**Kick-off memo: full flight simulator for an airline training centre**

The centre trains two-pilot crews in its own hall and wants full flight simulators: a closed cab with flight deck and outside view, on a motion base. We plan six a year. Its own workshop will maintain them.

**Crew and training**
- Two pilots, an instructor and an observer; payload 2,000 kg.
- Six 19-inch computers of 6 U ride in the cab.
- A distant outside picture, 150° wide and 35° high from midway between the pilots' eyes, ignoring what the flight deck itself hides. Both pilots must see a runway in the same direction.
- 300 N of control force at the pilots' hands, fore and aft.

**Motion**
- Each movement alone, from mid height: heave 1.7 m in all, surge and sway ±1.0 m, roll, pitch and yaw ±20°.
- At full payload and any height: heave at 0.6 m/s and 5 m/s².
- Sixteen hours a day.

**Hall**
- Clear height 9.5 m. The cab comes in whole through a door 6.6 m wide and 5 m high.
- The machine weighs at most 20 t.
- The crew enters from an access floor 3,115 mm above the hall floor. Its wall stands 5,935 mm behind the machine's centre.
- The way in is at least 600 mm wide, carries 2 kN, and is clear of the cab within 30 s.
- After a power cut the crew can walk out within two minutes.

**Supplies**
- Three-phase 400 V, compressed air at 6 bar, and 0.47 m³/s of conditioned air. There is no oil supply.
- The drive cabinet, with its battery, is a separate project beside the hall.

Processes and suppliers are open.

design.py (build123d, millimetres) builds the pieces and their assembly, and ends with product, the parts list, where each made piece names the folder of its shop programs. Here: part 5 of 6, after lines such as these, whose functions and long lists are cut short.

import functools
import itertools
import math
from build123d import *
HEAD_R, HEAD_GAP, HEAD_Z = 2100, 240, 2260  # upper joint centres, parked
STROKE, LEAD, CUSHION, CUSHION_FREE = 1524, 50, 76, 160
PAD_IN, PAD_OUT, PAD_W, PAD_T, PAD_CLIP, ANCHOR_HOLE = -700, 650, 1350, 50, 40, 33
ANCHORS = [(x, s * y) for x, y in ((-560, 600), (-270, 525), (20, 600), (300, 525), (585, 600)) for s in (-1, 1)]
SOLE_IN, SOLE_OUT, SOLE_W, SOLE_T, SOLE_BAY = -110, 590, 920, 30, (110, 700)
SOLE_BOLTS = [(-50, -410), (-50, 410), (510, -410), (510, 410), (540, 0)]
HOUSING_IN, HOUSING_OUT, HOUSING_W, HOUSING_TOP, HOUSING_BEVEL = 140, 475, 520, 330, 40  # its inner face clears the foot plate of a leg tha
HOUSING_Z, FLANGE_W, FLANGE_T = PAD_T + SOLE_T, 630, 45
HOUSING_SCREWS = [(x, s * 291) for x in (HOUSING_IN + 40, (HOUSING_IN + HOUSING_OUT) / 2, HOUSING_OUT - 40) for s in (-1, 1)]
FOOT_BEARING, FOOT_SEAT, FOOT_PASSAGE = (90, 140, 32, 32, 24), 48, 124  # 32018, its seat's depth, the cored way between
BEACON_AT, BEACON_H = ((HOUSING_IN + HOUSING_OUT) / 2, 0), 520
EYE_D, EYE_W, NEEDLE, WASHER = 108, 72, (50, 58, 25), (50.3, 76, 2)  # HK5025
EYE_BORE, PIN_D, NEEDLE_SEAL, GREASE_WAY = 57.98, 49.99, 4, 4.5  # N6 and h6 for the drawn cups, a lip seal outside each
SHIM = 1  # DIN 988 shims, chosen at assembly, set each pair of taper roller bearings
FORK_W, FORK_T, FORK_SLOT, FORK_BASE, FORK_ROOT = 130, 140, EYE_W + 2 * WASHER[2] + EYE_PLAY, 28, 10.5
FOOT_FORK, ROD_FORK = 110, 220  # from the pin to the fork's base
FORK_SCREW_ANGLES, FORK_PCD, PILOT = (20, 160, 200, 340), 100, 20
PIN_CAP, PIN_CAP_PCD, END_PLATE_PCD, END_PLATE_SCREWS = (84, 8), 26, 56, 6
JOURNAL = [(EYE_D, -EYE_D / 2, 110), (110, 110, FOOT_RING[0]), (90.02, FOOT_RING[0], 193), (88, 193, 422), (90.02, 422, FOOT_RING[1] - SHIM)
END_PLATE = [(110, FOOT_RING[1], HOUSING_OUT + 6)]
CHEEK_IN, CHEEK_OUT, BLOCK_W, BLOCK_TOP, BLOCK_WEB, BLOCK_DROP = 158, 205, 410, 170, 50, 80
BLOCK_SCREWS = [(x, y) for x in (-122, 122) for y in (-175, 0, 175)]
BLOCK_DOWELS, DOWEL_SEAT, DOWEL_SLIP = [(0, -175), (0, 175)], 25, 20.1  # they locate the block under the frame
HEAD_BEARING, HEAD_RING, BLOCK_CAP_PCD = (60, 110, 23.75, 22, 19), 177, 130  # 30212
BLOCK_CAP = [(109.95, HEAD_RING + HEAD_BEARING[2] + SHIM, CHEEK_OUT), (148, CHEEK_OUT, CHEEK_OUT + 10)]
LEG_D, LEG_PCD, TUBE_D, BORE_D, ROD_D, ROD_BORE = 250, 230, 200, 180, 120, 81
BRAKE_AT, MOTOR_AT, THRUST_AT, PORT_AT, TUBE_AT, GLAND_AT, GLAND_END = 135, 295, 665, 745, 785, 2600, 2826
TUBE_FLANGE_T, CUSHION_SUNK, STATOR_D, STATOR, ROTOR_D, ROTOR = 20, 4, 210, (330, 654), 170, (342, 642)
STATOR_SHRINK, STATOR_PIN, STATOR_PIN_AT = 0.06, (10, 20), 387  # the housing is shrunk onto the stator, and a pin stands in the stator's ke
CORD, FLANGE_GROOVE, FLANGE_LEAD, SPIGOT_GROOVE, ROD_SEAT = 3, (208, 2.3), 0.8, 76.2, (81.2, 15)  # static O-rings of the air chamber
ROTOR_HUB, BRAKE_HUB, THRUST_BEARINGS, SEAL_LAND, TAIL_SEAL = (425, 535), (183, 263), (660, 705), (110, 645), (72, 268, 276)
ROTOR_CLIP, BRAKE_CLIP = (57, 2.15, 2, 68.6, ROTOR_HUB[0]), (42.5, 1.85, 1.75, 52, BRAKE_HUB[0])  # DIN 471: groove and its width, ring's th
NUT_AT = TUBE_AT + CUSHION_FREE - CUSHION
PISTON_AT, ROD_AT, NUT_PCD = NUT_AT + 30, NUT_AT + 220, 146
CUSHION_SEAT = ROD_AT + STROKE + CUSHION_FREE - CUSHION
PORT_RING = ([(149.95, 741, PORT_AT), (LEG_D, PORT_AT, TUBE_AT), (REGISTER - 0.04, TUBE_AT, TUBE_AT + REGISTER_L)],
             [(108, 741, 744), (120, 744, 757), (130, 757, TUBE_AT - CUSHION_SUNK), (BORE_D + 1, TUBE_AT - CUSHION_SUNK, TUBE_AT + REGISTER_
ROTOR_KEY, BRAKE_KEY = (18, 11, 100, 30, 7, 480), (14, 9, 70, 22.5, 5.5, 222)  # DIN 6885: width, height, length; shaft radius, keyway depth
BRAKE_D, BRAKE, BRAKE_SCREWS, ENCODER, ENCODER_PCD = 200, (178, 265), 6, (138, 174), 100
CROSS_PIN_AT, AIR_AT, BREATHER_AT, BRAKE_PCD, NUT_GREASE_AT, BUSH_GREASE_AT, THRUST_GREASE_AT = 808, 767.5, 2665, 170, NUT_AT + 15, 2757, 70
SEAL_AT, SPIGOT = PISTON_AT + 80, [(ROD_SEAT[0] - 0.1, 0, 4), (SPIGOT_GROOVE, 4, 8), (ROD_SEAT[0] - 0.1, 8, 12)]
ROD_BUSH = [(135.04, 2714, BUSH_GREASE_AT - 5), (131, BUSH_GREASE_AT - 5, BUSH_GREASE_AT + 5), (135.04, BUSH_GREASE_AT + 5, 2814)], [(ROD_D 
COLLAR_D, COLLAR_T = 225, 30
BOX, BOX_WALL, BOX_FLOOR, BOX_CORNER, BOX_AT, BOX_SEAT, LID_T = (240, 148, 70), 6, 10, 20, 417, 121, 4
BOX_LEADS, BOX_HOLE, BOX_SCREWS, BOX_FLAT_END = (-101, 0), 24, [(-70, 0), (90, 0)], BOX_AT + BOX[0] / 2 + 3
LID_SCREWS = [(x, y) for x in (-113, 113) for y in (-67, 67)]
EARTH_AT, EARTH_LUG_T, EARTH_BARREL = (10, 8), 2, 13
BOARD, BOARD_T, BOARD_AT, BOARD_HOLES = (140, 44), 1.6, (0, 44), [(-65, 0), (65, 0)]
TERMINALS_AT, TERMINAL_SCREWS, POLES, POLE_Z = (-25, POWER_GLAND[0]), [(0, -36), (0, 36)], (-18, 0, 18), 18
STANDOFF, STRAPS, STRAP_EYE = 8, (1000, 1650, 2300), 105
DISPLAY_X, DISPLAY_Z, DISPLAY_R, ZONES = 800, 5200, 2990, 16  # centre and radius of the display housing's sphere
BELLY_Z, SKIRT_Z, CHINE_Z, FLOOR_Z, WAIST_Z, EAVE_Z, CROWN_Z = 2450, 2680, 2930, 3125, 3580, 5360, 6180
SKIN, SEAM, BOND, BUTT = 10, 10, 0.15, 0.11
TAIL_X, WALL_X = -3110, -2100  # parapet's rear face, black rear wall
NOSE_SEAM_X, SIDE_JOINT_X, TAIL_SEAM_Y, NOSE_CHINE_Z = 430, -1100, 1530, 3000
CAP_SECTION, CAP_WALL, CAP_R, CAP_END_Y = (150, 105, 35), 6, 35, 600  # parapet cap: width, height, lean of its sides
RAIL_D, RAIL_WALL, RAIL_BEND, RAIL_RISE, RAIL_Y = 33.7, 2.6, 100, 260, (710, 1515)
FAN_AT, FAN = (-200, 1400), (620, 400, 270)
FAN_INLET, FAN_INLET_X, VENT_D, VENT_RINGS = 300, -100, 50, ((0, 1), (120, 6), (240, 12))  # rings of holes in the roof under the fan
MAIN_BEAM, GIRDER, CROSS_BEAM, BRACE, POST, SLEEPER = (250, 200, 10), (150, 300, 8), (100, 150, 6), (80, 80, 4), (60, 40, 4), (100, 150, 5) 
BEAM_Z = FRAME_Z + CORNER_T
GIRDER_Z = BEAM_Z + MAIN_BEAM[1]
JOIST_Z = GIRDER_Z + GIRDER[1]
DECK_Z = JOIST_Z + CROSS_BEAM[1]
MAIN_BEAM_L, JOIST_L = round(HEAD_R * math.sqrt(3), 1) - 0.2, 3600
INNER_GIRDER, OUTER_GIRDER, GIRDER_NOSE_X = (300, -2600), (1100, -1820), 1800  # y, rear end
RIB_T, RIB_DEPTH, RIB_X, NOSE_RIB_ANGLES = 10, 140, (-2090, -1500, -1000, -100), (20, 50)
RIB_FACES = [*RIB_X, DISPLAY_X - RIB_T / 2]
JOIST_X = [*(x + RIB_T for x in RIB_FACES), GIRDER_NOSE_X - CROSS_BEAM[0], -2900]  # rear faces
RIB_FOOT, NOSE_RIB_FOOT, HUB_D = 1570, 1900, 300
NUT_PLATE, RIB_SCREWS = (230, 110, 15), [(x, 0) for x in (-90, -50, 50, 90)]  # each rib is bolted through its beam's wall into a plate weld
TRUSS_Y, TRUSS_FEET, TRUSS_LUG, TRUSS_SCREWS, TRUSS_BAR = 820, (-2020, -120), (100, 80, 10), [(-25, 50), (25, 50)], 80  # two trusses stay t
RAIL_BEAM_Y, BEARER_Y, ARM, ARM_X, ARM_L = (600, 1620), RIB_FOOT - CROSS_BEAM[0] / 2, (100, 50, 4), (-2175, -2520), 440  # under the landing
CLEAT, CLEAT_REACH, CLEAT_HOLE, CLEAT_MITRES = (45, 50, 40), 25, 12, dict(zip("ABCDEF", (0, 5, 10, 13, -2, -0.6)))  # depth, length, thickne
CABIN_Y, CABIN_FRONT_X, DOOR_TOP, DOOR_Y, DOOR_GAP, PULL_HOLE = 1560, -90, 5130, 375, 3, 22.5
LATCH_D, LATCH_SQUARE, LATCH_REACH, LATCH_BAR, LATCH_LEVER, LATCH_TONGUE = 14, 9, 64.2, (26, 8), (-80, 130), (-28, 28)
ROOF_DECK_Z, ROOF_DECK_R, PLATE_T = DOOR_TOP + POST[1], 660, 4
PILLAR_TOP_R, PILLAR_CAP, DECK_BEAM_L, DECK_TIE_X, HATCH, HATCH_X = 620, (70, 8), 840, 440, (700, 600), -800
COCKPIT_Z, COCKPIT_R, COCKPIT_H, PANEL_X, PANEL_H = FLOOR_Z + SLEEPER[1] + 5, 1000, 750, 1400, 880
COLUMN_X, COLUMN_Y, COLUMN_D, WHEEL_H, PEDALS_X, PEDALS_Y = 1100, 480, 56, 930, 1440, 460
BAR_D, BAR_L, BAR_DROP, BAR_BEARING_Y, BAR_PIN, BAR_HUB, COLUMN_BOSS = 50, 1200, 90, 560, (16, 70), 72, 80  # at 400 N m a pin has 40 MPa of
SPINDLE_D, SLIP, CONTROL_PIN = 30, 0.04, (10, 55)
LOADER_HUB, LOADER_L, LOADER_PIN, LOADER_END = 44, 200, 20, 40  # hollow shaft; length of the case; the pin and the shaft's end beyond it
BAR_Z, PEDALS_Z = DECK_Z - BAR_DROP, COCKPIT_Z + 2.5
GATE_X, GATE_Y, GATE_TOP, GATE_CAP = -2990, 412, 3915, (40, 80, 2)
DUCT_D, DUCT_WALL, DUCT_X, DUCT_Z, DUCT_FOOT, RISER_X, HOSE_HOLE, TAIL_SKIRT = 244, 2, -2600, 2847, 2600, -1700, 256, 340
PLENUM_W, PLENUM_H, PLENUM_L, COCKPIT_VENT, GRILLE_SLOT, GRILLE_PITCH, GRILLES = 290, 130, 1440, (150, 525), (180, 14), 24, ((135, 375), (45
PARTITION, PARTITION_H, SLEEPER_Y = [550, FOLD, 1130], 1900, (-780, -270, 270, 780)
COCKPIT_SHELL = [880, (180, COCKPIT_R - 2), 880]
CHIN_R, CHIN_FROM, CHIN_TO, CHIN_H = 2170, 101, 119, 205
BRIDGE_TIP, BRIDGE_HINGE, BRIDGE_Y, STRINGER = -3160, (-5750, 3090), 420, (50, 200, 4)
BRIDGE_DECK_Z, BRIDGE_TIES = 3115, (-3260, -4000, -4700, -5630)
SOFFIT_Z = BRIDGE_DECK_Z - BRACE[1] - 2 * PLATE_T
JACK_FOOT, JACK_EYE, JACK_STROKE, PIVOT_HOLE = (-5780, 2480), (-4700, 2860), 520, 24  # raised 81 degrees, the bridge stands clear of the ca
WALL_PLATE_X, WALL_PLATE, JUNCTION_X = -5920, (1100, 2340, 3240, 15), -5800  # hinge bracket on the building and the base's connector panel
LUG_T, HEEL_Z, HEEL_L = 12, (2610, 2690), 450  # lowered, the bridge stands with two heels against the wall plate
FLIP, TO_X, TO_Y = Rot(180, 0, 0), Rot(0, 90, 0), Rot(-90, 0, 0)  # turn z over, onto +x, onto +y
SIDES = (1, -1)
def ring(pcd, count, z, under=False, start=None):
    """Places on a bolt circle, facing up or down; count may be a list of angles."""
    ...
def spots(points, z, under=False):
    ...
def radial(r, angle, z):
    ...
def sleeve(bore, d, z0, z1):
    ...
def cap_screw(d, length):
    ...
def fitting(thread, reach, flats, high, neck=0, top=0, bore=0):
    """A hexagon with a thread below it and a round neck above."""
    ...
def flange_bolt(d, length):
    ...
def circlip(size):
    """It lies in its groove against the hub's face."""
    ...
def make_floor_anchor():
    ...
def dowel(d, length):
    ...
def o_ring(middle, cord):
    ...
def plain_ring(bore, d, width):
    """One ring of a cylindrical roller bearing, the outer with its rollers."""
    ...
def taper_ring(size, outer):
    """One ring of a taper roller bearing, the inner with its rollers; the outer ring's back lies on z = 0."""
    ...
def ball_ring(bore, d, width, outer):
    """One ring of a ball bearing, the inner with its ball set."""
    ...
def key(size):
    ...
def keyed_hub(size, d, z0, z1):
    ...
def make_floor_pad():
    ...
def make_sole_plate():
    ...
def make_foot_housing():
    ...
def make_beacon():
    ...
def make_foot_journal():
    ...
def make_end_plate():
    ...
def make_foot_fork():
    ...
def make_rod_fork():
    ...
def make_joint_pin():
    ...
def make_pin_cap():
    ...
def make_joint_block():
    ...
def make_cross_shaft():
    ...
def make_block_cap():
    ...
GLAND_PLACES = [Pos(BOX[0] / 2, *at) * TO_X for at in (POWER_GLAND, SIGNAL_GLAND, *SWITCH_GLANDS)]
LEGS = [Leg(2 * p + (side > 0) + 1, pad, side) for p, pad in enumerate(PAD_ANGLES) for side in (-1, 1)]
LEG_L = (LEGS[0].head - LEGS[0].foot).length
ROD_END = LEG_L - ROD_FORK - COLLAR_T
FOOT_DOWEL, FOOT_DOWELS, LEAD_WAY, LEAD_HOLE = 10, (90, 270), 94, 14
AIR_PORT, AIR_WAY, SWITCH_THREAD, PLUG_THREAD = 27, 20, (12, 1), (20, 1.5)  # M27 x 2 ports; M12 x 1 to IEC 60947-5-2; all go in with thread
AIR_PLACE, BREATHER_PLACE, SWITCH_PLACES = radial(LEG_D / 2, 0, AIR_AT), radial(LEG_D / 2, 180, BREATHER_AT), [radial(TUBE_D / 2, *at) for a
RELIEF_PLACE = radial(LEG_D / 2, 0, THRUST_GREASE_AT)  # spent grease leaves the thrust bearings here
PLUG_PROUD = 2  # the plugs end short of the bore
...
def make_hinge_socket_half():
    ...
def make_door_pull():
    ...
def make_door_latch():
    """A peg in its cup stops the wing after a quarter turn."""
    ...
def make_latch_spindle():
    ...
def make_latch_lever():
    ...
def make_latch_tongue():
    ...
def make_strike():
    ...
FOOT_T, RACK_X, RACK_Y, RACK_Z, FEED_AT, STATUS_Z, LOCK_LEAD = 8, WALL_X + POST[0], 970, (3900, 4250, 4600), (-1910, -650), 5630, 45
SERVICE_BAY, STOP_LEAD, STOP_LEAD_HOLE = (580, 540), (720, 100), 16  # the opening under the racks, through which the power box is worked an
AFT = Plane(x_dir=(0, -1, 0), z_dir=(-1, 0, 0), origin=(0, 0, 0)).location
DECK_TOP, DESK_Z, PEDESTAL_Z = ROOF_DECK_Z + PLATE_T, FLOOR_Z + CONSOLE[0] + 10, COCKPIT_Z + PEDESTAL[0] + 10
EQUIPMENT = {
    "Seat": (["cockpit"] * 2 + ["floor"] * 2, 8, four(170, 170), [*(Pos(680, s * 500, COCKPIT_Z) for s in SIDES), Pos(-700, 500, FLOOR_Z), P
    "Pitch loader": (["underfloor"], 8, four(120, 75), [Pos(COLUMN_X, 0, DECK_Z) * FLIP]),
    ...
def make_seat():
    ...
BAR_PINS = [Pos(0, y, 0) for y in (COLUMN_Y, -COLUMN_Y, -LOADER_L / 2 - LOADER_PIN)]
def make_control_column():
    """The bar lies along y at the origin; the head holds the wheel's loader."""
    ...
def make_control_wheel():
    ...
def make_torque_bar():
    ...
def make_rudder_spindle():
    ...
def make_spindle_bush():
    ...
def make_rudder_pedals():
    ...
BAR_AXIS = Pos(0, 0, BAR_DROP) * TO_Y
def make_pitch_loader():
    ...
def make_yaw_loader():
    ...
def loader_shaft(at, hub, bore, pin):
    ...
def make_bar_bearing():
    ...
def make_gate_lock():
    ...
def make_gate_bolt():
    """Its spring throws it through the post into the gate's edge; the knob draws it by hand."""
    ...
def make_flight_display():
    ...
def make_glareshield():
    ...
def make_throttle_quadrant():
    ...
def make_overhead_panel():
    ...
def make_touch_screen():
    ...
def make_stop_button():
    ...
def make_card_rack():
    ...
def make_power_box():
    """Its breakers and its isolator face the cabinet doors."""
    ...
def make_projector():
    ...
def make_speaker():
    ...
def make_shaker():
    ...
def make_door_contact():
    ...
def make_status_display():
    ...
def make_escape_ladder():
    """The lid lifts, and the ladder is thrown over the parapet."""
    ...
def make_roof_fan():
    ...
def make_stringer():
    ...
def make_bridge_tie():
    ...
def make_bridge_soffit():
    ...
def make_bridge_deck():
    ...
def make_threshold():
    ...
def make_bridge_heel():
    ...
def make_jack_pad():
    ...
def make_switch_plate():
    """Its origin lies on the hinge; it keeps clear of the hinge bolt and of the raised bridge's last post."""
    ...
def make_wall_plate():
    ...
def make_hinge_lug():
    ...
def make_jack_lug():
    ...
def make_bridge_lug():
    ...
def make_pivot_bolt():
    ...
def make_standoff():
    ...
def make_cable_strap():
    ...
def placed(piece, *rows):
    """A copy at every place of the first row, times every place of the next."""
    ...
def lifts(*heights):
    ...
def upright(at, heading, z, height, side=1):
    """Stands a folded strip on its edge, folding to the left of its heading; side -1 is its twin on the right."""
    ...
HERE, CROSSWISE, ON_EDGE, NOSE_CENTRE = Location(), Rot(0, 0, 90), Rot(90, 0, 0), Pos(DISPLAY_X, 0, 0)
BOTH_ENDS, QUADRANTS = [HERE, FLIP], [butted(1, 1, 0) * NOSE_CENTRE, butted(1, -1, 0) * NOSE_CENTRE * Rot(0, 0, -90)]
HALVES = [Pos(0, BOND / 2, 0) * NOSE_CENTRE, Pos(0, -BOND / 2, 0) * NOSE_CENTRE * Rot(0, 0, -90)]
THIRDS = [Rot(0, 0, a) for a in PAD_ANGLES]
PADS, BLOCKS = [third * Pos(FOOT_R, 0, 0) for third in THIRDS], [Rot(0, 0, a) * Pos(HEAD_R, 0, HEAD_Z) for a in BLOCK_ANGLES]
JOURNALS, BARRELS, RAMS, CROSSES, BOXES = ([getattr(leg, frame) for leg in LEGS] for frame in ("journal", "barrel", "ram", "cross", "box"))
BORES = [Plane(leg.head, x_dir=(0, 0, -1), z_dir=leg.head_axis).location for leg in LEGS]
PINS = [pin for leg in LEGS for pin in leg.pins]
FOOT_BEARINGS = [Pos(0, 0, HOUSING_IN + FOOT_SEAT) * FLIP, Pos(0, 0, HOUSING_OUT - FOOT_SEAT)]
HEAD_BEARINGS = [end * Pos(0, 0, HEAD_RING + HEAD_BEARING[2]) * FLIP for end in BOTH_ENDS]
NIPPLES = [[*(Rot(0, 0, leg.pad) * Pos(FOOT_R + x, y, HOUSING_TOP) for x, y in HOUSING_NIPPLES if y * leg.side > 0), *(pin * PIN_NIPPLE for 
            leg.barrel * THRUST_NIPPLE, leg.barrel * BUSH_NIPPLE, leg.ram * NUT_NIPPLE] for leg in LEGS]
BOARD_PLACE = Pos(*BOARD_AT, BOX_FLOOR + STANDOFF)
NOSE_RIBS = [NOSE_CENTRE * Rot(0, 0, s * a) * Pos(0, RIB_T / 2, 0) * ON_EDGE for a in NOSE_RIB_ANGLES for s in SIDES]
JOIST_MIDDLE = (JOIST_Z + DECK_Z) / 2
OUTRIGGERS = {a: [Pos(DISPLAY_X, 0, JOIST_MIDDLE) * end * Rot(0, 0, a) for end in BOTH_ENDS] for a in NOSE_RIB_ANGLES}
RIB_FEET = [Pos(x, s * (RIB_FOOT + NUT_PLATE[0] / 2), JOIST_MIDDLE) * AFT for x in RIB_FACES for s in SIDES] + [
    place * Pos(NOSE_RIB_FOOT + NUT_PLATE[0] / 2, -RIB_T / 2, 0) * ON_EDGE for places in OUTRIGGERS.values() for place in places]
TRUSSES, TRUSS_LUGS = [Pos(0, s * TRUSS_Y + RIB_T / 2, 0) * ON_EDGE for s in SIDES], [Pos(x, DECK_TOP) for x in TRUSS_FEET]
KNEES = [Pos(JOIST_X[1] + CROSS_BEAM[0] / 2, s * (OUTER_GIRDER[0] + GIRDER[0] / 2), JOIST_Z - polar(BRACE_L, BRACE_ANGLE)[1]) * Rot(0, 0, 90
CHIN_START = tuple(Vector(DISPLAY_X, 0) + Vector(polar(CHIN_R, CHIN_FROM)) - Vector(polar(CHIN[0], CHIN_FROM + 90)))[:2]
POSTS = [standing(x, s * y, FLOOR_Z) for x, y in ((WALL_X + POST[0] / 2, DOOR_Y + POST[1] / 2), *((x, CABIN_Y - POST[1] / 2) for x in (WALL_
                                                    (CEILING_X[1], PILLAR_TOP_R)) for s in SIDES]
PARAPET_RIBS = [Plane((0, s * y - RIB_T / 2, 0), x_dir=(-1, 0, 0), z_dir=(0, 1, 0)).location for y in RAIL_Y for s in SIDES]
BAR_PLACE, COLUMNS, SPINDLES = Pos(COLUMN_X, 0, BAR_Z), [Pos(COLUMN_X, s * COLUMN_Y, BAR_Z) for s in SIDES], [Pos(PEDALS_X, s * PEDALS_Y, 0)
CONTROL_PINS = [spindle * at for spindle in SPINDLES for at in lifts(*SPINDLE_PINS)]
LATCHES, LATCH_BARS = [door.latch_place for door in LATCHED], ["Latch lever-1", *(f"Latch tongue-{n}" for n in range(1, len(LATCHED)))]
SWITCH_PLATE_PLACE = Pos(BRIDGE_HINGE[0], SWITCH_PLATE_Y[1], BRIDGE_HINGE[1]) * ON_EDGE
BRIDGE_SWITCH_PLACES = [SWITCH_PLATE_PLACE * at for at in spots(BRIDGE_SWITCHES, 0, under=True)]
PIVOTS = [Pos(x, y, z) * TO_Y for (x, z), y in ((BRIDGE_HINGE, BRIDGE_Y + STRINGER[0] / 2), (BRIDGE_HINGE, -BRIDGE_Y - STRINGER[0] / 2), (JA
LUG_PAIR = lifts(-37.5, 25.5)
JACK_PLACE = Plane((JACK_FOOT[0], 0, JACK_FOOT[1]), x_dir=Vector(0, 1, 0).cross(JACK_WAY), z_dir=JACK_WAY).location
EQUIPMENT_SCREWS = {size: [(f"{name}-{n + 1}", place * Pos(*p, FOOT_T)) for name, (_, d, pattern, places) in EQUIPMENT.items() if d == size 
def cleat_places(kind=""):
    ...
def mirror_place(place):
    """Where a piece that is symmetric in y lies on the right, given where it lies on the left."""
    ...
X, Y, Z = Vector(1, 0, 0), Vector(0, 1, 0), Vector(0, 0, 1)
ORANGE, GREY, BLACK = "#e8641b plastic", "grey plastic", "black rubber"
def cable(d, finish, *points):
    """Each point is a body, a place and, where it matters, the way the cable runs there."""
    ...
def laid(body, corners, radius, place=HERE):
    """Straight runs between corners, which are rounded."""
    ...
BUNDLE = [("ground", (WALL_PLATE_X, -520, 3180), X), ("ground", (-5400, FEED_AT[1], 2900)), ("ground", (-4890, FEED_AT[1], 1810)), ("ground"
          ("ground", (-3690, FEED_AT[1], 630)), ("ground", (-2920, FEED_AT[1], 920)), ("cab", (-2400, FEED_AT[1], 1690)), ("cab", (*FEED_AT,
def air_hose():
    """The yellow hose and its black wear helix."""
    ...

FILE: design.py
def ground_cables():
    """From the connector panel to the bridge's jack and switches, to the beacon, and to the stop circuit's cores in the bundle."""
    wall, to_motor = WALL_PLATE_X + 10, [(0, 140, 0), (0, 140, 70), (105, 140, 200), (105, 40, 200)]  # the jack's cable flexes on the axis of its foot
    switch = lambda place, y: [(wall, y, 120), (wall, y, place.position.Z), (place.position.X, y, place.position.Z), (place * Pos(0, 0, 25)).position]
    on_pad = [(PADS[1] * Pos(x, 0, z)).position for x, z in ((-1700, 3), (PAD_IN - 150, 3), (PAD_IN - 30, PAD_T + 5), (SOLE_BAY[0] - 10, PAD_T + 5), (SOLE_BAY[0] - 10, HOUSING_TOP + 12), (BEACON_AT[0] - 20, HOUSING_TOP + 12))]
    return [cable(12, BLACK, *(("ground", (wall, 140, z), Z) for z in (120, JACK_FOOT[1] - 140)), *laid("jack body", to_motor, 50, JACK_PLACE)),
            *(cable(5, BLACK, *laid("ground", switch(place, 580 + 10 * n), 30)) for n, place in enumerate(BRIDGE_SWITCH_PLACES)),
            cable(10, GREY, *laid("ground", [(wall, -600, 120), (wall, -600, BUNDLE[0][1][2]), (wall, *BUNDLE[0][1][1:])], 35)),
            cable(6, GREY, ("ground", (JUNCTION_X, 560, 60), X), *laid("ground", [(JUNCTION_X + 400, 560, 3), (-500, 560, 3), *on_pad], 40))]


def cab_cables():
    at = lambda name, n, *p: (EQUIPMENT[name][3][n] * Pos(p)).position
    wire = lambda *corners: cable(8, GREY, *laid("cab", corners, 40))
    box, over, low = (lambda n, x=230: at("Power box", 0, x, 28 * n - 170, 340)), FLOOR_Z + PARTITION_H + 40, FLOOR_Z + 100
    riser = lambda n: [box(n, 125), box(n), Vector(box(n).X, box(n).Y, over)]
    forward = lambda n, y: [*riser(n), (-150 - 12 * n, box(n).Y, over), (-150 - 12 * n, box(n).Y, low), (-150 - 12 * n, y, low)]
    chain = lambda name, order, end, out: [wire(at(name, a, *end), at(name, a, *out), at(name, b, *out), at(name, b, *end)) for a, b in zip(order, order[1:])]
    roof_way = lambda n: [*riser(n), (FEED_AT[0], FEED_AT[1] + 12 * n - 120, over), (FEED_AT[0], FEED_AT[1] + 12 * n - 120, DECK_TOP + 120)]
    below = lambda x, y=0: [at("Power box", 0, x, 200, 100), (FEED_AT[0] + x, FEED_AT[1] + y, FLOOR_Z + 100), (FEED_AT[0] + x, FEED_AT[1] + y, JOIST_Z - 50)]
    bay, gate_y = DECK_Z - 110, DOORS[1].lock.position.Y
    to_columns = lambda x, y: [*below(x, -27), (FEED_AT[0] + 200, y, JOIST_Z - 50), (COLUMN_X - 160, y, JOIST_Z - 50)]
    column_lead = lambda s, *corners: cable(8, GREY, *laid("cab", [*corners, (COLUMN_X - 160, s * 590, BAR_Z - 170)], 40), ("columns", (COLUMN_X, s * COLUMN_Y, BAR_Z - COLUMN_BOSS / 2), Z))
    under_panel = lambda n, y: [*forward(n, y), (PANEL_X + 200, y, low)]
    return [*air_hose(), cable(50, BLACK, *BUNDLE, ("cab", (*FEED_AT, FLOOR_Z + 60), Z), ("cab", at("Power box", 0, 0, 200, 250), -Y)),
            wire(box(0, 125), box(0), Vector(box(0).X, box(0).Y, RACK_Z[0]), at("Card rack", 3, 200, 0, -240)), *chain("Card rack", (3, 4, 5), (-150, 0, -240), (-150, 0, -300)),
            wire(*riser(1), (box(1).X, RACK_Y, over), at("Card rack", 2, 0, 0, -360), at("Card rack", 2, 0, 0, -240)), *chain("Card rack", (2, 1, 0), (150, 0, -240), (150, 0, -300)),
            wire(*below(-38), (PEDALS_X + 160, FEED_AT[1], JOIST_Z - 50), at("Yaw loader", 1, 160, 0, 150), at("Yaw loader", 1, 60, 0, 150)),
            column_lead(-1, *to_columns(27, -690)), column_lead(1, *to_columns(-27, -720), (COLUMN_X - 160, -720, bay), (COLUMN_X - 160, 590, bay)),
            *(wire((PEDALS_X, s * (PEDALS_Y - 60), bay), (PEDALS_X, s * 50, bay), (COLUMN_X + 160, s * 50, BAR_Z), (COLUMN_X + 80, s * 50, BAR_Z)) for s in SIDES),
            wire(*below(0, -38), (GATE_X + 30 + LOCK_LEAD, -500, JOIST_Z - 50), (GATE_X + 30 + LOCK_LEAD, -500, bay), (GATE_X + 30 + LOCK_LEAD, gate_y, bay),
                 at("Door contact", 1, LOCK_LEAD, 0, 22), at("Door contact", 1, 18, 0, 22)),
            wire(at("Door contact", 1, 18, 25, 22), at("Door contact", 1, LOCK_LEAD, 25, 22), (GATE_X + 66, GATE_Y + 20, FLOOR_Z + 22), at("Gate lock", 0, -200, 49, -20),
                 at("Gate lock", 0, -120, 49, 40), at("Gate lock", 0, -70, 15, 40), at("Gate lock", 0, -25, 15, 40)),
            wire(*under_panel(3, 0), at("Flight display", 2, 80, 0, -200), at("Flight display", 2, 80, 0, -120)), *chain("Flight display", range(6), (0, 0, -120), (0, 0, -150)),
            wire(*forward(4, -920), at("Speaker", 1, 0, 400, 80), at("Speaker", 1, 0, 90, 80)), *chain("Speaker", (1, 3, 5, 7), (50, 90, 80), (50, 160, 80)),
            wire(*forward(5, 920), at("Speaker", 0, 0, -400, 80), at("Speaker", 0, 0, -90, 80)), *chain("Speaker", (0, 2, 4, 6), (50, -90, 80), (50, -160, 80)),
            wire(*below(38), at("Shaker", 0, 0, 0, 200), at("Shaker", 0, 0, 0, 140)), wire(at("Shaker", 0, 0, -70, 70), at("Shaker", 1, 0, 70, 70)),
            wire(*riser(8), (-1020, box(8).Y, over), (-1020, 1300, over), at("Touch screen", 0, 0, 0, 300)), *chain("Touch screen", (0, 1), (0, 20, 60), (0, 100, 60)),
            wire(*riser(2), (-1100, box(2).Y, over), (-1100, CABIN_Y - 20, over), (-1100, CABIN_Y - 20, DESK_Z + 30), at("Stop button", 0, 0, 510, 30), at("Stop button", 0, 0, 34, 30)),
            wire(*roof_way(9), at("Projector", 2, -500, 0, 120), at("Projector", 2, -250, 0, 120)), *chain("Projector", (2, 1, 0), (-250, 0, 160), (-420, 0, 160)),
            wire(*roof_way(10), *((CEILING_X[0], y, DECK_TOP + 120) for y in (FEED_AT[1], FAN_AT[1])), (FAN_AT[0] + FAN_INLET_X, FAN_AT[1], DECK_TOP + 120), *((fan_place() * Pos(FAN_INLET_X, 0, z)).position for z in (-150, 100))),
            wire(*roof_way(11), at("Status display", 0, 0, 0, -300), at("Status display", 0, 0, 0, 0)),
            wire(*riser(12), (300, box(12).Y, over), at("Overhead panel", 0, -480, 0, 105), at("Overhead panel", 0, -350, 0, 105)),
            wire(at("Overhead panel", 0, 350, 60, 150), at("Overhead panel", 0, 480, 60, 150), at("Glareshield", 0, 60, 45, 70)),
            wire(at("Glareshield", 0, 110, -45, 40), at("Throttle quadrant", 0, 230, -110, 50), at("Throttle quadrant", 0, 190, -110, 50)),
            wire(*forward(6, STOP_LEAD[1]), (*STOP_LEAD, low), (*STOP_LEAD, PEDESTAL_Z + 44), at("Stop button", 1, 0, 34, 44)),
            *chain("Door contact", (5, 4, 0, 3, 2), (18, 0, 20), (110, 0, 20)), wire(*riser(7), at("Door contact", 5, 110, 20, 20), at("Door contact", 5, 18, 20, 20))]


if __name__ == "__main__":
    assembly = Compound(children=[
        *placed(make_floor_pad(), PADS),  # Floor pad
        *placed(make_floor_anchor(), PADS, spots(ANCHORS, PAD_T)),  # Floor anchor
        *placed(make_sole_plate(), PADS),  # Sole plate
        *placed(fitting(24, 70, 36, 15), PADS, spots(SOLE_BOLTS, HOUSING_Z)),  # Sole bolt
        *placed(make_foot_housing(), PADS),  # Foot housing
        *placed(cap_screw(20, 70), PADS, spots(HOUSING_SCREWS, HOUSING_Z + FLANGE_T)),  # Housing screw
        PADS[1] * Pos(*BEACON_AT, HOUSING_TOP) * make_beacon(),  # Beacon-1
        *placed(taper_ring(FOOT_BEARING, True), JOURNALS, FOOT_BEARINGS),  # Foot bearing cup
        *placed(taper_ring(FOOT_BEARING, False), JOURNALS, FOOT_BEARINGS),  # Foot bearing cone
        *placed(sleeve(110, 140, 0, 12), JOURNALS, lifts(HOUSING_IN + 1, HOUSING_OUT - 13)),  # Foot seal
        *placed(make_foot_journal(), JOURNALS),  # Foot journal
        *placed(sleeve(70, 89.9, 0, SHIM), JOURNALS, lifts(JOURNAL[-1][2])),  # Foot shim
        *placed(make_end_plate(), JOURNALS),  # End plate
        *placed(cap_screw(10, 40), JOURNALS, ring(END_PLATE_PCD, END_PLATE_SCREWS, END_PLATE[0][2])),  # End plate screw
        *placed(sleeve(NEEDLE[0] + 0.03, NEEDLE[1], 0, NEEDLE[2]), PINS, BOTH_ENDS, lifts(EYE_W / 2 - 1 - NEEDLE_SEAL - NEEDLE[2])),  # Needle bearing
        *placed(sleeve(*NEEDLE[:2], 0, NEEDLE_SEAL), PINS, BOTH_ENDS, lifts(EYE_W / 2 - 1 - NEEDLE_SEAL)),  # Needle seal
        *placed(sleeve(*WASHER[:2], 0, WASHER[2]), PINS, BOTH_ENDS, lifts(EYE_W / 2)),  # Thrust washer
        *placed(make_joint_pin(), PINS),  # Joint pin
        *placed(make_pin_cap(), PINS, lifts(FORK_T / 2)),  # Pin cap
        *placed(cap_screw(8, 20), PINS, ring(PIN_CAP_PCD, 3, FORK_T / 2 + PIN_CAP[1], start=0)),  # Pin cap screw
        *placed(make_foot_fork(), BARRELS),  # Foot fork
        *placed(cap_screw(12, 50), BARRELS, ring(FORK_PCD, FORK_SCREW_ANGLES, FOOT_FORK - FORK_BASE, under=True)),  # Foot fork screw
        *placed(dowel(PILOT, 45), [place for leg in LEGS for place in (leg.barrel * Pos(0, 0, FOOT_FORK - 23), leg.ram * Pos(0, 0, ROD_END + COLLAR_T - 18))]),  # Fork dowel
        *placed(make_foot_plate(), BARRELS),  # Foot plate
        *placed(dowel(FOOT_DOWEL, 28), BARRELS, ring(LEG_PCD, FOOT_DOWELS, BRAKE_AT - 16)),  # Foot dowel
        *placed(cap_screw(10, 200), BARRELS, ring(LEG_PCD, 8, FOOT_FORK, under=True)),  # Tie screw
        *placed(make_brake_housing(), BARRELS),  # Brake housing
        *placed(make_motor_housing(), BARRELS),  # Motor housing
        *placed(make_thrust_housing(), BARRELS),  # Thrust housing
        *placed(make_port_ring(), BARRELS),  # Port ring
        *placed(make_stator(), BARRELS),  # Stator
        *placed(dowel(*STATOR_PIN), BARRELS, [radial(BOX_SEAT - STATOR_PIN[1], 0, STATOR_PIN_AT)]),  # Stator pin
        *placed(make_rotor(), BARRELS),  # Rotor
        *placed(make_rotor_shaft(), BARRELS),  # Rotor shaft
        *placed(key(ROTOR_KEY), BARRELS),  # Rotor key
        *placed(key(BRAKE_KEY), BARRELS),  # Brake key
        *placed(make_brake(), BARRELS),  # Brake
        *placed(keyed_hub(BRAKE_KEY, 80, *BRAKE_HUB), BARRELS),  # Brake hub
        *placed(circlip(ROTOR_CLIP), BARRELS),  # Rotor circlip
        *placed(circlip(BRAKE_CLIP), BARRELS),  # Brake circlip
        *placed(cap_screw(8, 100), BARRELS, ring(BRAKE_PCD, BRAKE_SCREWS, BRAKE[0], under=True)),  # Brake screw
        *placed(make_encoder(), BARRELS),  # Encoder
        *placed(sleeve(30, 44, ENCODER[0] + 2, ENCODER[1] + 2), BARRELS),  # Encoder hub
        *placed(cap_screw(4, 12), BARRELS, ring(ENCODER_PCD, 2, BRAKE[0] - 4, under=True)),  # Encoder screw
        *placed(plain_ring(59.56, 90, 20), BARRELS, lifts(280)),  # Tail bearing outer
        *placed(plain_ring(50, 59.5, 20), BARRELS, lifts(280)),  # Tail bearing inner
        *placed(ball_ring(70, 150, 35, True), BARRELS, lifts(*THRUST_BEARINGS)),  # Thrust bearing outer
        *placed(ball_ring(70, 150, 35, False), BARRELS, lifts(*THRUST_BEARINGS)),  # Thrust bearing inner
        *placed(make_bearing_spacer(), BARRELS),  # Bearing spacer
        *placed(make_seal_sleeve(), BARRELS),  # Seal sleeve
        *placed(sleeve(SEAL_LAND[0], 150, -12, 0), BARRELS, lifts(THRUST_BEARINGS[0] - 1)),  # Thrust seal
        *placed(make_shaft_seal_seal(), BARRELS, lifts(TAIL_SEAL[1])),  # Tail seal
        *placed(make_lead_seal(), BARRELS, [Pos(LEAD_WAY - 2, 0)]),  # Lead seal
        *placed(fitting(8, 7, 11, 6, 8, 10), BARRELS, [RELIEF_PLACE]),  # Grease relief
        *placed(make_tab_washer(), BARRELS),  # Tab washer
        *placed(make_lock_nut(), BARRELS),  # Lock nut
        *placed(sleeve(100, 120, 0, 12), BARRELS, lifts(PORT_RING[1][1][1])),  # Shaft seal
        *placed(make_ball_screw(), BARRELS),  # Ball screw
        *placed(dowel(PILOT, 90), BARRELS, [radial(-45, 0, CROSS_PIN_AT)]),  # Cross pin
        *placed(make_screw_guide(), BARRELS),  # Screw guide
        *placed(make_retract_cushion(), BARRELS),  # Retract cushion
        *placed(make_leg_tube(), BARRELS),  # Leg tube
        *placed(make_tube_flange(), BARRELS, [Pos(0, 0, TUBE_AT), Pos(0, 0, GLAND_AT) * FLIP]),  # Tube flange
        *placed(o_ring(FLANGE_GROOVE[0] - CORD, CORD), BARRELS, lifts(TUBE_AT + FLANGE_GROOVE[1] / 2)),  # Tube seal
        *placed(cap_screw(10, 160), BARRELS, ring(LEG_PCD, 12, TUBE_AT + TUBE_FLANGE_T)),  # Tube screw
        *placed(cap_screw(10, 40), BARRELS, ring(LEG_PCD, 12, GLAND_AT - TUBE_FLANGE_T, under=True)),  # Head screw
        *placed(make_tube_head(), BARRELS),  # Tube head
        *placed(make_rod_bush(), BARRELS),  # Rod bush
        *placed(sleeve(ROD_D, 135, 0, 10), BARRELS, lifts(ROD_BUSH[0][-1][2])),  # Rod wiper
        *placed(sleeve(126, 172, -CUSHION_FREE, 0), BARRELS, lifts(CUSHION_SEAT)),  # Extend cushion
        *placed(fitting(AIR_PORT, 14, 32, 16, 26, 55, AIR_WAY), BARRELS, [AIR_PLACE]),  # Air fitting
        *placed(fitting(SWITCH_THREAD[0], 9.5, 17, 4, 12, 30), BARRELS, SWITCH_PLACES),  # End switch
        *placed(make_screw_plug_taper_plug(), BARRELS, PLUG_PLACES, lifts(PLUG_PROUD)),  # Access plug
        *placed(fitting(AIR_PORT, 14, 32, 8, 30, 26, AIR_WAY), BARRELS, [BREATHER_PLACE]),  # Breather
        *placed(fitting(8, 7, 10, 4, 6.5, 12), [place for places in NIPPLES for place in places]),  # Grease nipple
        *placed(make_cable_strap(), BARRELS, lifts(*STRAPS), [Rot(0, 0, 30)]),  # Cable strap
        *placed(make_terminal_box(), BOXES),  # Terminal box
        *placed(cap_screw(6, 16), BOXES, spots(BOX_SCREWS, BOX_FLOOR)),  # Box screw
        *placed(sleeve(21, BOX_HOLE + 0.06, -26, 0), BOXES, spots([BOX_LEADS], BOX_FLOOR)),  # Lead bush
        *placed(make_earth_lug(), BOXES, spots([EARTH_AT], BOX_FLOOR)),  # Earth lug
        *placed(flange_bolt(6, 20), BOXES, spots([EARTH_AT], BOX_FLOOR + EARTH_LUG_T)),  # Earth screw
        *placed(make_motor_terminals(), BOXES, [Pos(*TERMINALS_AT, BOX_FLOOR)]),  # Motor terminals
        *placed(cap_screw(4, 12), BOXES, [Pos(*TERMINALS_AT)], spots(TERMINAL_SCREWS, BOX_FLOOR + 4)),  # Terminal screw
        *placed(make_standoff(), BOXES, [Pos(*BOARD_AT)], spots(BOARD_HOLES, BOX_FLOOR)),  # Standoff
        *placed(make_brake_board(), BOXES, [BOARD_PLACE]),  # Brake board
        *placed(cap_screw(3, 6), BOXES, [BOARD_PLACE], spots(BOARD_HOLES, BOARD_T)),  # Board screw
        *placed(make_box_lid(), BOXES, lifts(BOX[2])),  # Box lid
        *placed(cap_screw(4, 12), BOXES, spots(LID_SCREWS, BOX[2] + LID_T)),  # Lid screw
        *placed(fitting(32, 8, 36, 22, 32, 32, 22), BOXES, GLAND_PLACES[:1]),  # Power gland
        *placed(fitting(16, 7, 20, 16, 17, 23, 10), BOXES, GLAND_PLACES[1:]),  # Signal gland
        *placed(make_ball_nut(), RAMS),  # Ball nut
        *placed(cap_screw(12, 40), RAMS, ring(NUT_PCD, 6, NUT_AT + 13, under=True)),  # Nut screw
        *placed(make_piston(), RAMS),  # Piston
        *placed(make_guide_ring(), RAMS),  # Guide ring
        *placed(make_piston_seal(), RAMS, lifts(SEAL_AT)),  # Piston seal
        *placed(o_ring((SPIGOT_GROOVE + ROD_SEAT[0]) / 2, CORD), RAMS, lifts(ROD_AT + 6, ROD_END - 6)),  # Spigot seal
        *placed(sleeve(12.7, 18, 0, 1.5), RAMS, ring(FORK_PCD, FORK_SCREW_ANGLES, ROD_AT - 25, under=True)),  # Bonded seal
        *placed(cap_screw(12, 45), RAMS, ring(FORK_PCD, FORK_SCREW_ANGLES, ROD_AT - 25, under=True), lifts(1.5)),  # Piston screw
        *placed(make_piston_rod(), RAMS),  # Piston rod
        *placed(make_rod_collar(), RAMS, lifts(ROD_END)),  # Rod collar
        *placed(make_rod_fork(), RAMS, [Pos(0, 0, LEG_L) * FLIP]),  # Rod fork
        *placed(cap_screw(12, 80), RAMS, ring(FORK_PCD, FORK_SCREW_ANGLES, LEG_L - ROD_FORK + FORK_BASE)),  # Rod fork screw
        *placed(make_cross_shaft(), CROSSES),  # Cross shaft
        *placed(taper_ring(HEAD_BEARING, True), BORES, HEAD_BEARINGS),  # Head bearing cup
        *placed(taper_ring(HEAD_BEARING, False), BORES, HEAD_BEARINGS),  # Head bearing cone
        *placed(sleeve(70, 110, 0, 12), BORES, BOTH_ENDS, lifts(HEAD_RING - 14)),  # Head seal
        *placed(sleeve(90, 109.9, -SHIM, 0), BORES, BOTH_ENDS, lifts(BLOCK_CAP[0][1])),  # Head shim

        *placed(make_block_cap(), BORES, BOTH_ENDS),  # Block cap
        *placed(cap_screw(8, 25), BORES, BOTH_ENDS, ring(BLOCK_CAP_PCD, 4, BLOCK_CAP[-1][2])),  # Block cap screw
        *placed(make_joint_block(), BLOCKS),  # Joint block
        *placed(dowel(PILOT, 45), BLOCKS, spots(BLOCK_DOWELS, BLOCK_TOP - DOWEL_SEAT)),  # Block dowel
        *placed(cap_screw(20, 80), BLOCKS, spots(BLOCK_SCREWS, BLOCK_TOP - BLOCK_WEB + 2, under=True)),  # Block screw
        *placed(make_corner_plate(), BLOCKS, lifts(BLOCK_TOP)),  # Corner plate
        *placed(make_main_beam(), THIRDS, [Pos(HEAD_R / 2, -MAIN_BEAM_L / 2, BEAM_Z + MAIN_BEAM[1] / 2) * CROSSWISE]),  # Main beam
        *placed(make_inner_girder(), [Pos(INNER_GIRDER[1], s * INNER_GIRDER[0], GIRDER_Z + GIRDER[1] / 2) for s in SIDES]),  # Inner girder
        *placed(make_outer_girder(), [Pos(OUTER_GIRDER[1], s * OUTER_GIRDER[0], GIRDER_Z + GIRDER[1] / 2) for s in SIDES]),  # Outer girder
        *placed(make_joist(), [Pos(x + CROSS_BEAM[0] / 2, -JOIST_L / 2, JOIST_MIDDLE) * CROSSWISE for x in JOIST_X]),  # Joist
        *placed(make_inner_outrigger(), OUTRIGGERS[NOSE_RIB_ANGLES[0]], [Pos(outrigger_start(NOSE_RIB_ANGLES[0]), (RIB_T + CROSS_BEAM[0]) / 2)]),  # Inner outrigger
        *placed(make_outer_outrigger(), OUTRIGGERS[NOSE_RIB_ANGLES[1]], [Pos(outrigger_start(NOSE_RIB_ANGLES[1]), (RIB_T + CROSS_BEAM[0]) / 2)]),  # Outer outrigger
        *placed(make_knee_brace(), KNEES),  # Knee brace
        *placed(make_rail_beam(), [Pos(JOIST_X[-1] - CROSS_BEAM[0] / 2, s * RAIL_BEAM_Y[0], JOIST_MIDDLE) * Rot(0, 0, 90 * s) for s in SIDES]),  # Rail beam
        *placed(make_landing_bearer(), [Pos(JOIST_X[-1] + CROSS_BEAM[0], s * BEARER_Y, JOIST_MIDDLE) for s in SIDES]),  # Landing bearer
        *placed(make_landing_arm(), [Pos(x, s * RIB_FOOT, DECK_Z - ARM[1] / 2) * Rot(0, 0, 90 * s) for x in ARM_X for s in SIDES]),  # Landing arm
        Location() * make_cabin_floor(),  # Cabin floor-1
        Location() * make_landing(),  # Landing-1
        Pos(0, 0, BEAM_Z - PLATE_T) * make_nose_belly(),  # Nose belly-1
        *placed(make_chin_plate(), [Pos(0, 0, BEAM_Z - PLATE_T), Pos(0, 0, BEAM_Z) * FLIP]),  # Chin plate
        *placed(make_chin(), [upright(CHIN_START, CHIN_FROM + 90, BEAM_Z, CHIN_H, s) for s in SIDES]),  # Chin
        *placed(make_belly_cover(), THIRDS, lifts(BEAM_Z - 3)),  # Belly cover
        *placed(cap_screw(8, 12), THIRDS, spots([(HEAD_R / 2 - y, x) for x, y in BELLY_SCREWS], BEAM_Z - 3, under=True)),  # Belly screw
        Pos(DUCT_X, 0, DUCT_FOOT) * Rot(0, -90, 0) * make_hose_spigot(),  # Hose spigot-1
        Pos(DUCT_X, 0, DUCT_Z) * make_air_duct(),  # Air duct-1
        *placed(make_air_riser(), [Pos(RISER_X, 0, DUCT_Z), Pos(RISER_X, COCKPIT_VENT[1], DUCT_Z) * Rot(0, 0, 180)], [Rot(0, -90, 0)]),  # Air riser
        Pos(RISER_X - PLENUM_W / 2, -PLENUM_L / 2, DECK_Z) * TO_X * make_plenum(),  # Plenum-1
        *placed(make_plenum_end(), [Pos(RISER_X, s * (PLENUM_L + DUCT_WALL) / 2, DECK_Z) for s in SIDES]),  # Plenum end
        Pos(RISER_X, COCKPIT_VENT[1], DUCT_Z) * make_cockpit_duct(),  # Cockpit duct-1
        Pos(*COCKPIT_VENT, DUCT_Z) * Rot(0, -90, 0) * make_cockpit_riser(),  # Cockpit riser-1
        *placed(make_wall_rib_a(), [across(RIB_X[0], s) for s in SIDES]),  # Wall rib A
        *placed(make_wall_rib_b(), [across(RIB_X[1], s) for s in SIDES]),  # Wall rib B
        *placed(make_wall_rib_c(), [across(RIB_X[2], s) for s in SIDES]),  # Wall rib C
        *placed(make_wall_rib_d(), [across(RIB_X[3], s) for s in SIDES]),  # Wall rib D
        *placed(make_wall_rib_e(), [across(RIB_FACES[4], s) for s in SIDES]),  # Wall rib E
        *placed(make_nose_rib(), NOSE_RIBS),  # Nose rib
        *placed(make_nut_plate(), RIB_FEET, lifts(-RIB_T - CROSS_BEAM[2])),  # Nut plate
        *placed(flange_bolt(12, 35), RIB_FEET, spots(RIB_SCREWS, 0)),  # Rib screw
        *placed(make_roof_truss(), TRUSSES),  # Roof truss
        *placed(make_truss_lug(), TRUSSES, TRUSS_LUGS),  # Truss lug
        *placed(flange_bolt(8, 20), TRUSSES, TRUSS_LUGS, spots(TRUSS_SCREWS, RIB_T)),  # Truss screw
        *placed(make_roof_rib_a(), lifts(BUTT), [across(RIB_X[0], s) for s in SIDES]),  # Roof rib A
        *placed(make_roof_rib_b(), lifts(BUTT), [across(RIB_X[1], s) for s in SIDES]),  # Roof rib B
        *placed(make_roof_rib_c(), lifts(BUTT), [across(RIB_X[2], s) for s in SIDES]),  # Roof rib C
        *placed(make_roof_rib_d(), lifts(BUTT), [across(RIB_X[3], s) for s in SIDES]),  # Roof rib D
        *placed(make_dome_rib(), lifts(BUTT), NOSE_RIBS + [across(RIB_FACES[4], s) for s in SIDES]),  # Dome rib
        Pos(DISPLAY_X, 0, CROWN_Z - RIB_DEPTH) * make_dome_hub(),  # Dome hub-1
        *placed(make_parapet_rib(), PARAPET_RIBS),  # Parapet rib
        *placed(make_cleat_a(), cleat_places("A")),  # Cleat A
        *placed(make_cleat_b(), cleat_places("B")),  # Cleat B
        *placed(make_cleat_c(), cleat_places("C")),  # Cleat C
        *placed(make_cleat_d(), cleat_places("D")),  # Cleat D
        *placed(make_cleat_e(), cleat_places("E")),  # Cleat E
        *placed(make_cleat_f(), cleat_places("F")),  # Cleat F
        *placed(flange_bolt(8, 50), cleat_places(), lifts(CLEAT[2] / 2)),  # Cleat screw
        *placed(make_display_housing(), QUADRANTS),  # Display housing
        *placed(make_display_roof(), lifts(2 * BUTT), QUADRANTS),  # Display roof
        *placed(make_mirror(), HALVES),  # Mirror
        *placed(make_screen(), HALVES),  # Screen
        butted(1, 1, 0) * make_nose_fairing_left(),  # Nose fairing left-1
        butted(1, -1, 0) * make_nose_fairing_right(),  # Nose fairing right-1
        Location() * make_side_fairing_left(),  # Side fairing left-1
        Location() * make_side_fairing_right(),  # Side fairing right-1
        Location() * make_side_shell_left(),  # Side shell left-1
        Location() * make_side_shell_right(),  # Side shell right-1
        butted(-1, 0, 0) * make_side_wing_left(),  # Side wing left-1
        butted(-1, 0, 0) * make_side_wing_right(),  # Side wing right-1
        butted(-1, 0, 0) * make_cheek_left(),  # Cheek left-1
        butted(-1, 0, 0) * make_cheek_right(),  # Cheek right-1
        Location() * make_parapet_left(),  # Parapet left-1
        Location() * make_parapet_right(),  # Parapet right-1
        butted(-1, 1, 2) * make_roof_left(),  # Roof left-1
        butted(-1, -1, 2) * make_roof_right(),  # Roof right-1
        Pos(-BOND, 0, 0) * butted(-1, 1, 2) * make_brow_left(),  # Brow left-1
        Pos(-BOND, 0, 0) * butted(-1, -1, 2) * make_brow_right(),  # Brow right-1
        CAP_PLACE * make_parapet_cap_left(),  # Parapet cap left-1
        CAP_PLACE * make_parapet_cap_right(),  # Parapet cap right-1
        CAP_PLACE * make_cap_end_left(),  # Cap end left-1
        CAP_PLACE * make_cap_end_right(),  # Cap end right-1
        Location() * make_tail_fairing(),  # Tail fairing-1
        skirt_place() * make_tail_skirt(),  # Tail skirt-1
        *placed(make_tail_panel(), [TAIL_PLACE], [Pos(CAP_END_Y, 0), Pos(SEAM - TAIL_SEAM_Y, 0)]),  # Tail panel
        *placed(make_rear_wall(), [across(WALL_X, s) for s in SIDES]),  # Rear wall
        across(WALL_X, 1) * make_rear_header(),  # Rear header-1
        butted(-1, 1, 2) * fan_place() * make_roof_fan(),  # Roof fan-1
        Location() * make_handrail_left(),  # Handrail left-1
        Location() * make_handrail_right(),  # Handrail right-1
        *placed(make_stanchion(), [Pos(rail_points()[0].X, s * RAIL_Y[1], FLOOR_Z + PLATE_T) for s in SIDES]),  # Stanchion
        *placed(make_rail_foot(), [Pos(rail_points()[0].X, s * y, FLOOR_Z) for y in RAIL_Y for s in SIDES]),  # Rail foot
        *placed(make_rail_strut(), [strut_cut()[0], mirror_place(strut_cut()[0])]),  # Rail strut
        GATE_POSTS[0] * make_lock_post(),  # Lock post-1
        GATE_POSTS[1] * make_gate_post(),  # Gate post-1
        *placed(make_gate_jamb(), [jamb_plane()[0].location, other_side(jamb_plane()[0].location, 2)]),  # Gate jamb
        *placed(make_cabin_post(), POSTS, [Pos(PLATE_T, 0)]),  # Cabin post
        *placed(make_post_cap(), POSTS, [HERE, Pos(DOOR_TOP - FLOOR_Z - PLATE_T, 0)]),  # Post cap
        LINTEL_PLACE * make_lintel(),  # Lintel-1
        *placed(make_ceiling_beam(), [Pos(x, -CABIN_Y, DOOR_TOP + POST[1] / 2) * CROSSWISE for x in CEILING_X]),  # Ceiling beam
        *placed(make_cabin_wall(), [Pos(0, y, 0) * ON_EDGE for y in (CABIN_Y + 2, -CABIN_Y)]),  # Cabin wall
        *placed(make_bulkhead(), [across(CABIN_FRONT_X, 1)], [Pos(COCKPIT_R + 12, 0), Pos(-CABIN_Y, 0)]),  # Bulkhead
        Location() * make_projector_deck(),  # Projector deck-1
        *placed(flange_bolt(6, 12), spots(DECK_SCREWS, DECK_TOP)),  # Deck screw
        *placed(make_deck_beam(), [Pos(CABIN_FRONT_X + 5, s * PILLAR_TOP_R, ROOF_DECK_Z - BRACE[1] / 2) for s in SIDES]),  # Deck beam
        Pos(DECK_TIE_X, BRACE[0] / 2 - PILLAR_TOP_R, ROOF_DECK_Z - BRACE[1] / 2) * CROSSWISE * make_deck_tie(),  # Deck tie-1
        *placed(make_projector_stand(), EQUIPMENT["Projector"][3], [STAND_PLACE]),  # Projector stand
        *placed(make_stand_web(), EQUIPMENT["Projector"][3], [Pos(s * STAND_WEB_X, 0) for s in SIDES]),  # Stand web
        Location() * make_deck_hatch(),  # Deck hatch-1
        *placed(cap_screw(6, 12), spots(HATCH_SCREWS, ROOF_DECK_Z - 3, under=True)),  # Hatch screw
        *placed(make_rack_frame(), [HERE, Pos(0, -2 * RACK_Y, 0)]),  # Rack frame
        *placed(make_partition(), [upright((RACK_X + PLATE_T, DOOR_Y + 30), 0, FLOOR_Z, PARTITION_H, s) for s in SIDES]),  # Partition
        *placed(make_sleeper(), [Pos(CABIN_FRONT_X + 5, y, FLOOR_Z + SLEEPER[1] / 2) for y in SLEEPER_Y]),  # Sleeper
        Location() * make_cockpit_floor(),  # Cockpit floor-1
        upright((DISPLAY_X - COCKPIT_SHELL[0], -COCKPIT_R), 0, COCKPIT_Z, COCKPIT_H) * make_cockpit_shell(),  # Cockpit shell-1
        *placed(make_window_pillar(), [NOSE_CENTRE * Rot(0, 0, a) for a in PILLAR_ANGLES]),  # Window pillar
        *placed(make_pillar_cap(), spots(PILLAR_TOPS, ROOF_DECK_Z)),  # Pillar cap
        Location() * make_main_panel(),  # Main panel-1
        PEDESTAL_PLACE * make_pedestal(),  # Pedestal-1
        CONSOLE_PLACE * make_console(),  # Console-1
        *placed(make_seat(), EQUIPMENT["Seat"][3]),  # Seat
        *placed(make_control_column(), COLUMNS),  # Control column
        *placed(make_control_wheel(), COLUMNS),  # Control wheel
        BAR_PLACE * make_torque_bar(),  # Torque bar-1
        *placed(make_bar_bearing(), EQUIPMENT["Bar bearing"][3]),  # Bar bearing
        *placed(plain_ring(BAR_D - 0.01, BAR_HUB, 38), EQUIPMENT["Bar bearing"][3], [BAR_AXIS], lifts(-19)),  # Bar bearing ring
        *placed(make_rudder_pedals(), SPINDLES, lifts(PEDALS_Z)),  # Rudder pedals
        *placed(make_rudder_spindle(), SPINDLES),  # Rudder spindle
        *placed(make_spindle_bush(), SPINDLES, lifts(COCKPIT_Z)),  # Spindle bush
        *placed(dowel(*CONTROL_PIN), CONTROL_PINS, [TO_X], lifts(-CONTROL_PIN[1] / 2)),  # Control pin
        *placed(dowel(*BAR_PIN), [BAR_PLACE], BAR_PINS, [TO_X], lifts(-BAR_PIN[1] / 2)),  # Bar pin
        *placed(make_pitch_loader(), EQUIPMENT["Pitch loader"][3]),  # Pitch loader
        *placed(loader_shaft(BAR_AXIS * Pos(0, 0, -LOADER_L / 2), BAR_HUB, BAR_D, BAR_PIN), EQUIPMENT["Pitch loader"][3]),  # Pitch loader shaft
        *placed(make_yaw_loader(), EQUIPMENT["Yaw loader"][3]),  # Yaw loader
        *placed(loader_shaft(HERE, LOADER_HUB, SPINDLE_D, CONTROL_PIN), EQUIPMENT["Yaw loader"][3]),  # Yaw loader shaft
        *placed(make_flight_display(), EQUIPMENT["Flight display"][3]),  # Flight display
        *placed(make_glareshield(), EQUIPMENT["Glareshield"][3]),  # Glareshield
        *placed(make_throttle_quadrant(), EQUIPMENT["Throttle quadrant"][3]),  # Throttle quadrant
        *placed(make_overhead_panel(), EQUIPMENT["Overhead panel"][3]),  # Overhead panel
        *placed(make_touch_screen(), EQUIPMENT["Touch screen"][3]),  # Touch screen
        *placed(make_stop_button(), EQUIPMENT["Stop button"][3]),  # Stop button
        *placed(make_card_rack(), EQUIPMENT["Card rack"][3]),  # Card rack
        *placed(make_power_box(), EQUIPMENT["Power box"][3]),  # Power box
        *placed(make_projector(), EQUIPMENT["Projector"][3]),  # Projector
        *placed(make_speaker(), EQUIPMENT["Speaker"][3]),  # Speaker
        *placed(make_shaker(), EQUIPMENT["Shaker"][3]),  # Shaker
        *placed(make_door_contact(), EQUIPMENT["Door contact"][3]),  # Door contact
        GATE_BOLT_PLACE * make_gate_lock(),  # Gate lock-1
        GATE_BOLT_PLACE * make_gate_bolt(),  # Gate bolt-1
        *placed(make_status_display(), EQUIPMENT["Status display"][3]),  # Status display
        *placed(make_escape_ladder(), EQUIPMENT["Escape ladder"][3]),  # Escape ladder
        *placed(cap_screw(6, 16), [place for _, place in EQUIPMENT_SCREWS[6]]),  # Panel screw
        *placed(cap_screw(8, 16), [place for _, place in EQUIPMENT_SCREWS[8]]),  # Floor screw
        DOORS[0].place * make_crew_door(),  # Crew door-1
        DOORS[1].place * make_gate(),  # Gate-1
        Pos(GATE_X, 0, FLOOR_Z + DOOR_GAP) * AFT * make_gate_sill(),  # Gate sill-1
        Pos(GATE_X + 15, DOOR_GAP - GATE_Y, GATE_TOP - DOOR_GAP + GATE_CAP[1] / 2) * CROSSWISE * make_gate_cap(),  # Gate cap-1
        Pos(GATE_X + 15, 0, GATE_TOP - DOOR_GAP + GATE_CAP[1]) * make_gate_hoop(),  # Gate hoop-1
        *placed(make_cabinet_door_left(), [door.place for door in DOORS[2::2]]),  # Cabinet door left
        *placed(make_cabinet_door_right(), [door.place for door in DOORS[3::2]]),  # Cabinet door right
        *placed(make_door_plate(), [Pos(WALL_X, door.axis[1] + door.way * 35, DOOR_TOP - 40) * AFT for door in DOORS[2:]]),  # Door plate
        *placed(make_hinge_pin_half(), [place for door in DOORS for place in door.hinges]),  # Hinge pin half
        *placed(make_hinge_socket_half(), [place for door in DOORS for place in door.hinges]),  # Hinge socket half
        DOORS[1].latch_place * make_door_pull(),  # Door pull-1
        *placed(make_door_latch(), LATCHES),  # Door latch
        *placed(make_latch_spindle(), LATCHES),  # Latch spindle
        *placed(make_latch_lever(), LATCHES[:1], lifts(-LATCH_REACH)),  # Latch lever
        *placed(make_latch_tongue(), LATCHES[1:], lifts(-LATCH_REACH), [CROSSWISE]),  # Latch tongue
        *placed(flange_bolt(6, 12), LATCHES, lifts(-LATCH_REACH - LATCH_BAR[1]), [FLIP]),  # Latch screw
        Pos(RACK_X, DOOR_Y, LATCHES[0].position.Z) * make_strike(),  # Strike-1
        *placed(fitting(22, 0, 26, 2.5, bore=22), [door.latch_place for door in DOORS], lifts(-4.5)),  # Pull nut
        across(WALL_PLATE_X - WALL_PLATE[3], 1) * make_wall_plate(),  # Wall plate-1
        Location() * make_threshold(),  # Threshold-1
        SWITCH_PLATE_PLACE * make_switch_plate(),  # Switch plate-1
        *placed(fitting(SWITCH_THREAD[0], 33, 17, 4, 12, 25), BRIDGE_SWITCH_PLACES),  # Bridge switch
        *placed(make_hinge_lug(), PIVOTS[:2], LUG_PAIR),  # Hinge lug
        *placed(make_jack_lug(), PIVOTS[2:3], LUG_PAIR),  # Jack lug
        *placed(make_bridge_lug(), PIVOTS[3:], LUG_PAIR, [CROSSWISE]),  # Bridge lug
        *placed(make_pivot_bolt(), PIVOTS, lifts(37.5)),  # Pivot bolt
        *placed(fitting(20, 0, 30, 18, bore=20), PIVOTS, lifts(-55.5)),  # Pivot nut
        *placed(make_stringer(), [Pos(place.position) * Pos(-60, 0, 0) for place in PIVOTS[:2]]),  # Stringer
        *placed(make_bridge_tie(), [Pos(x, -BRIDGE_Y, BRIDGE_DECK_Z - PLATE_T - BRACE[1] / 2) * CROSSWISE for x in BRIDGE_TIES]),  # Bridge tie
        Pos(0, 0, BRIDGE_DECK_Z - PLATE_T) * make_bridge_deck(),  # Bridge deck-1
        Pos(0, 0, SOFFIT_Z) * make_bridge_soffit(),  # Bridge soffit-1
        *placed(make_bridge_heel(), [Pos(0, y, 0) * ON_EDGE for y in (BRIDGE_Y, LUG_T - BRIDGE_Y)]),  # Bridge heel
        Pos(JACK_EYE[0], 0, SOFFIT_Z) * make_jack_pad(),  # Jack pad-1
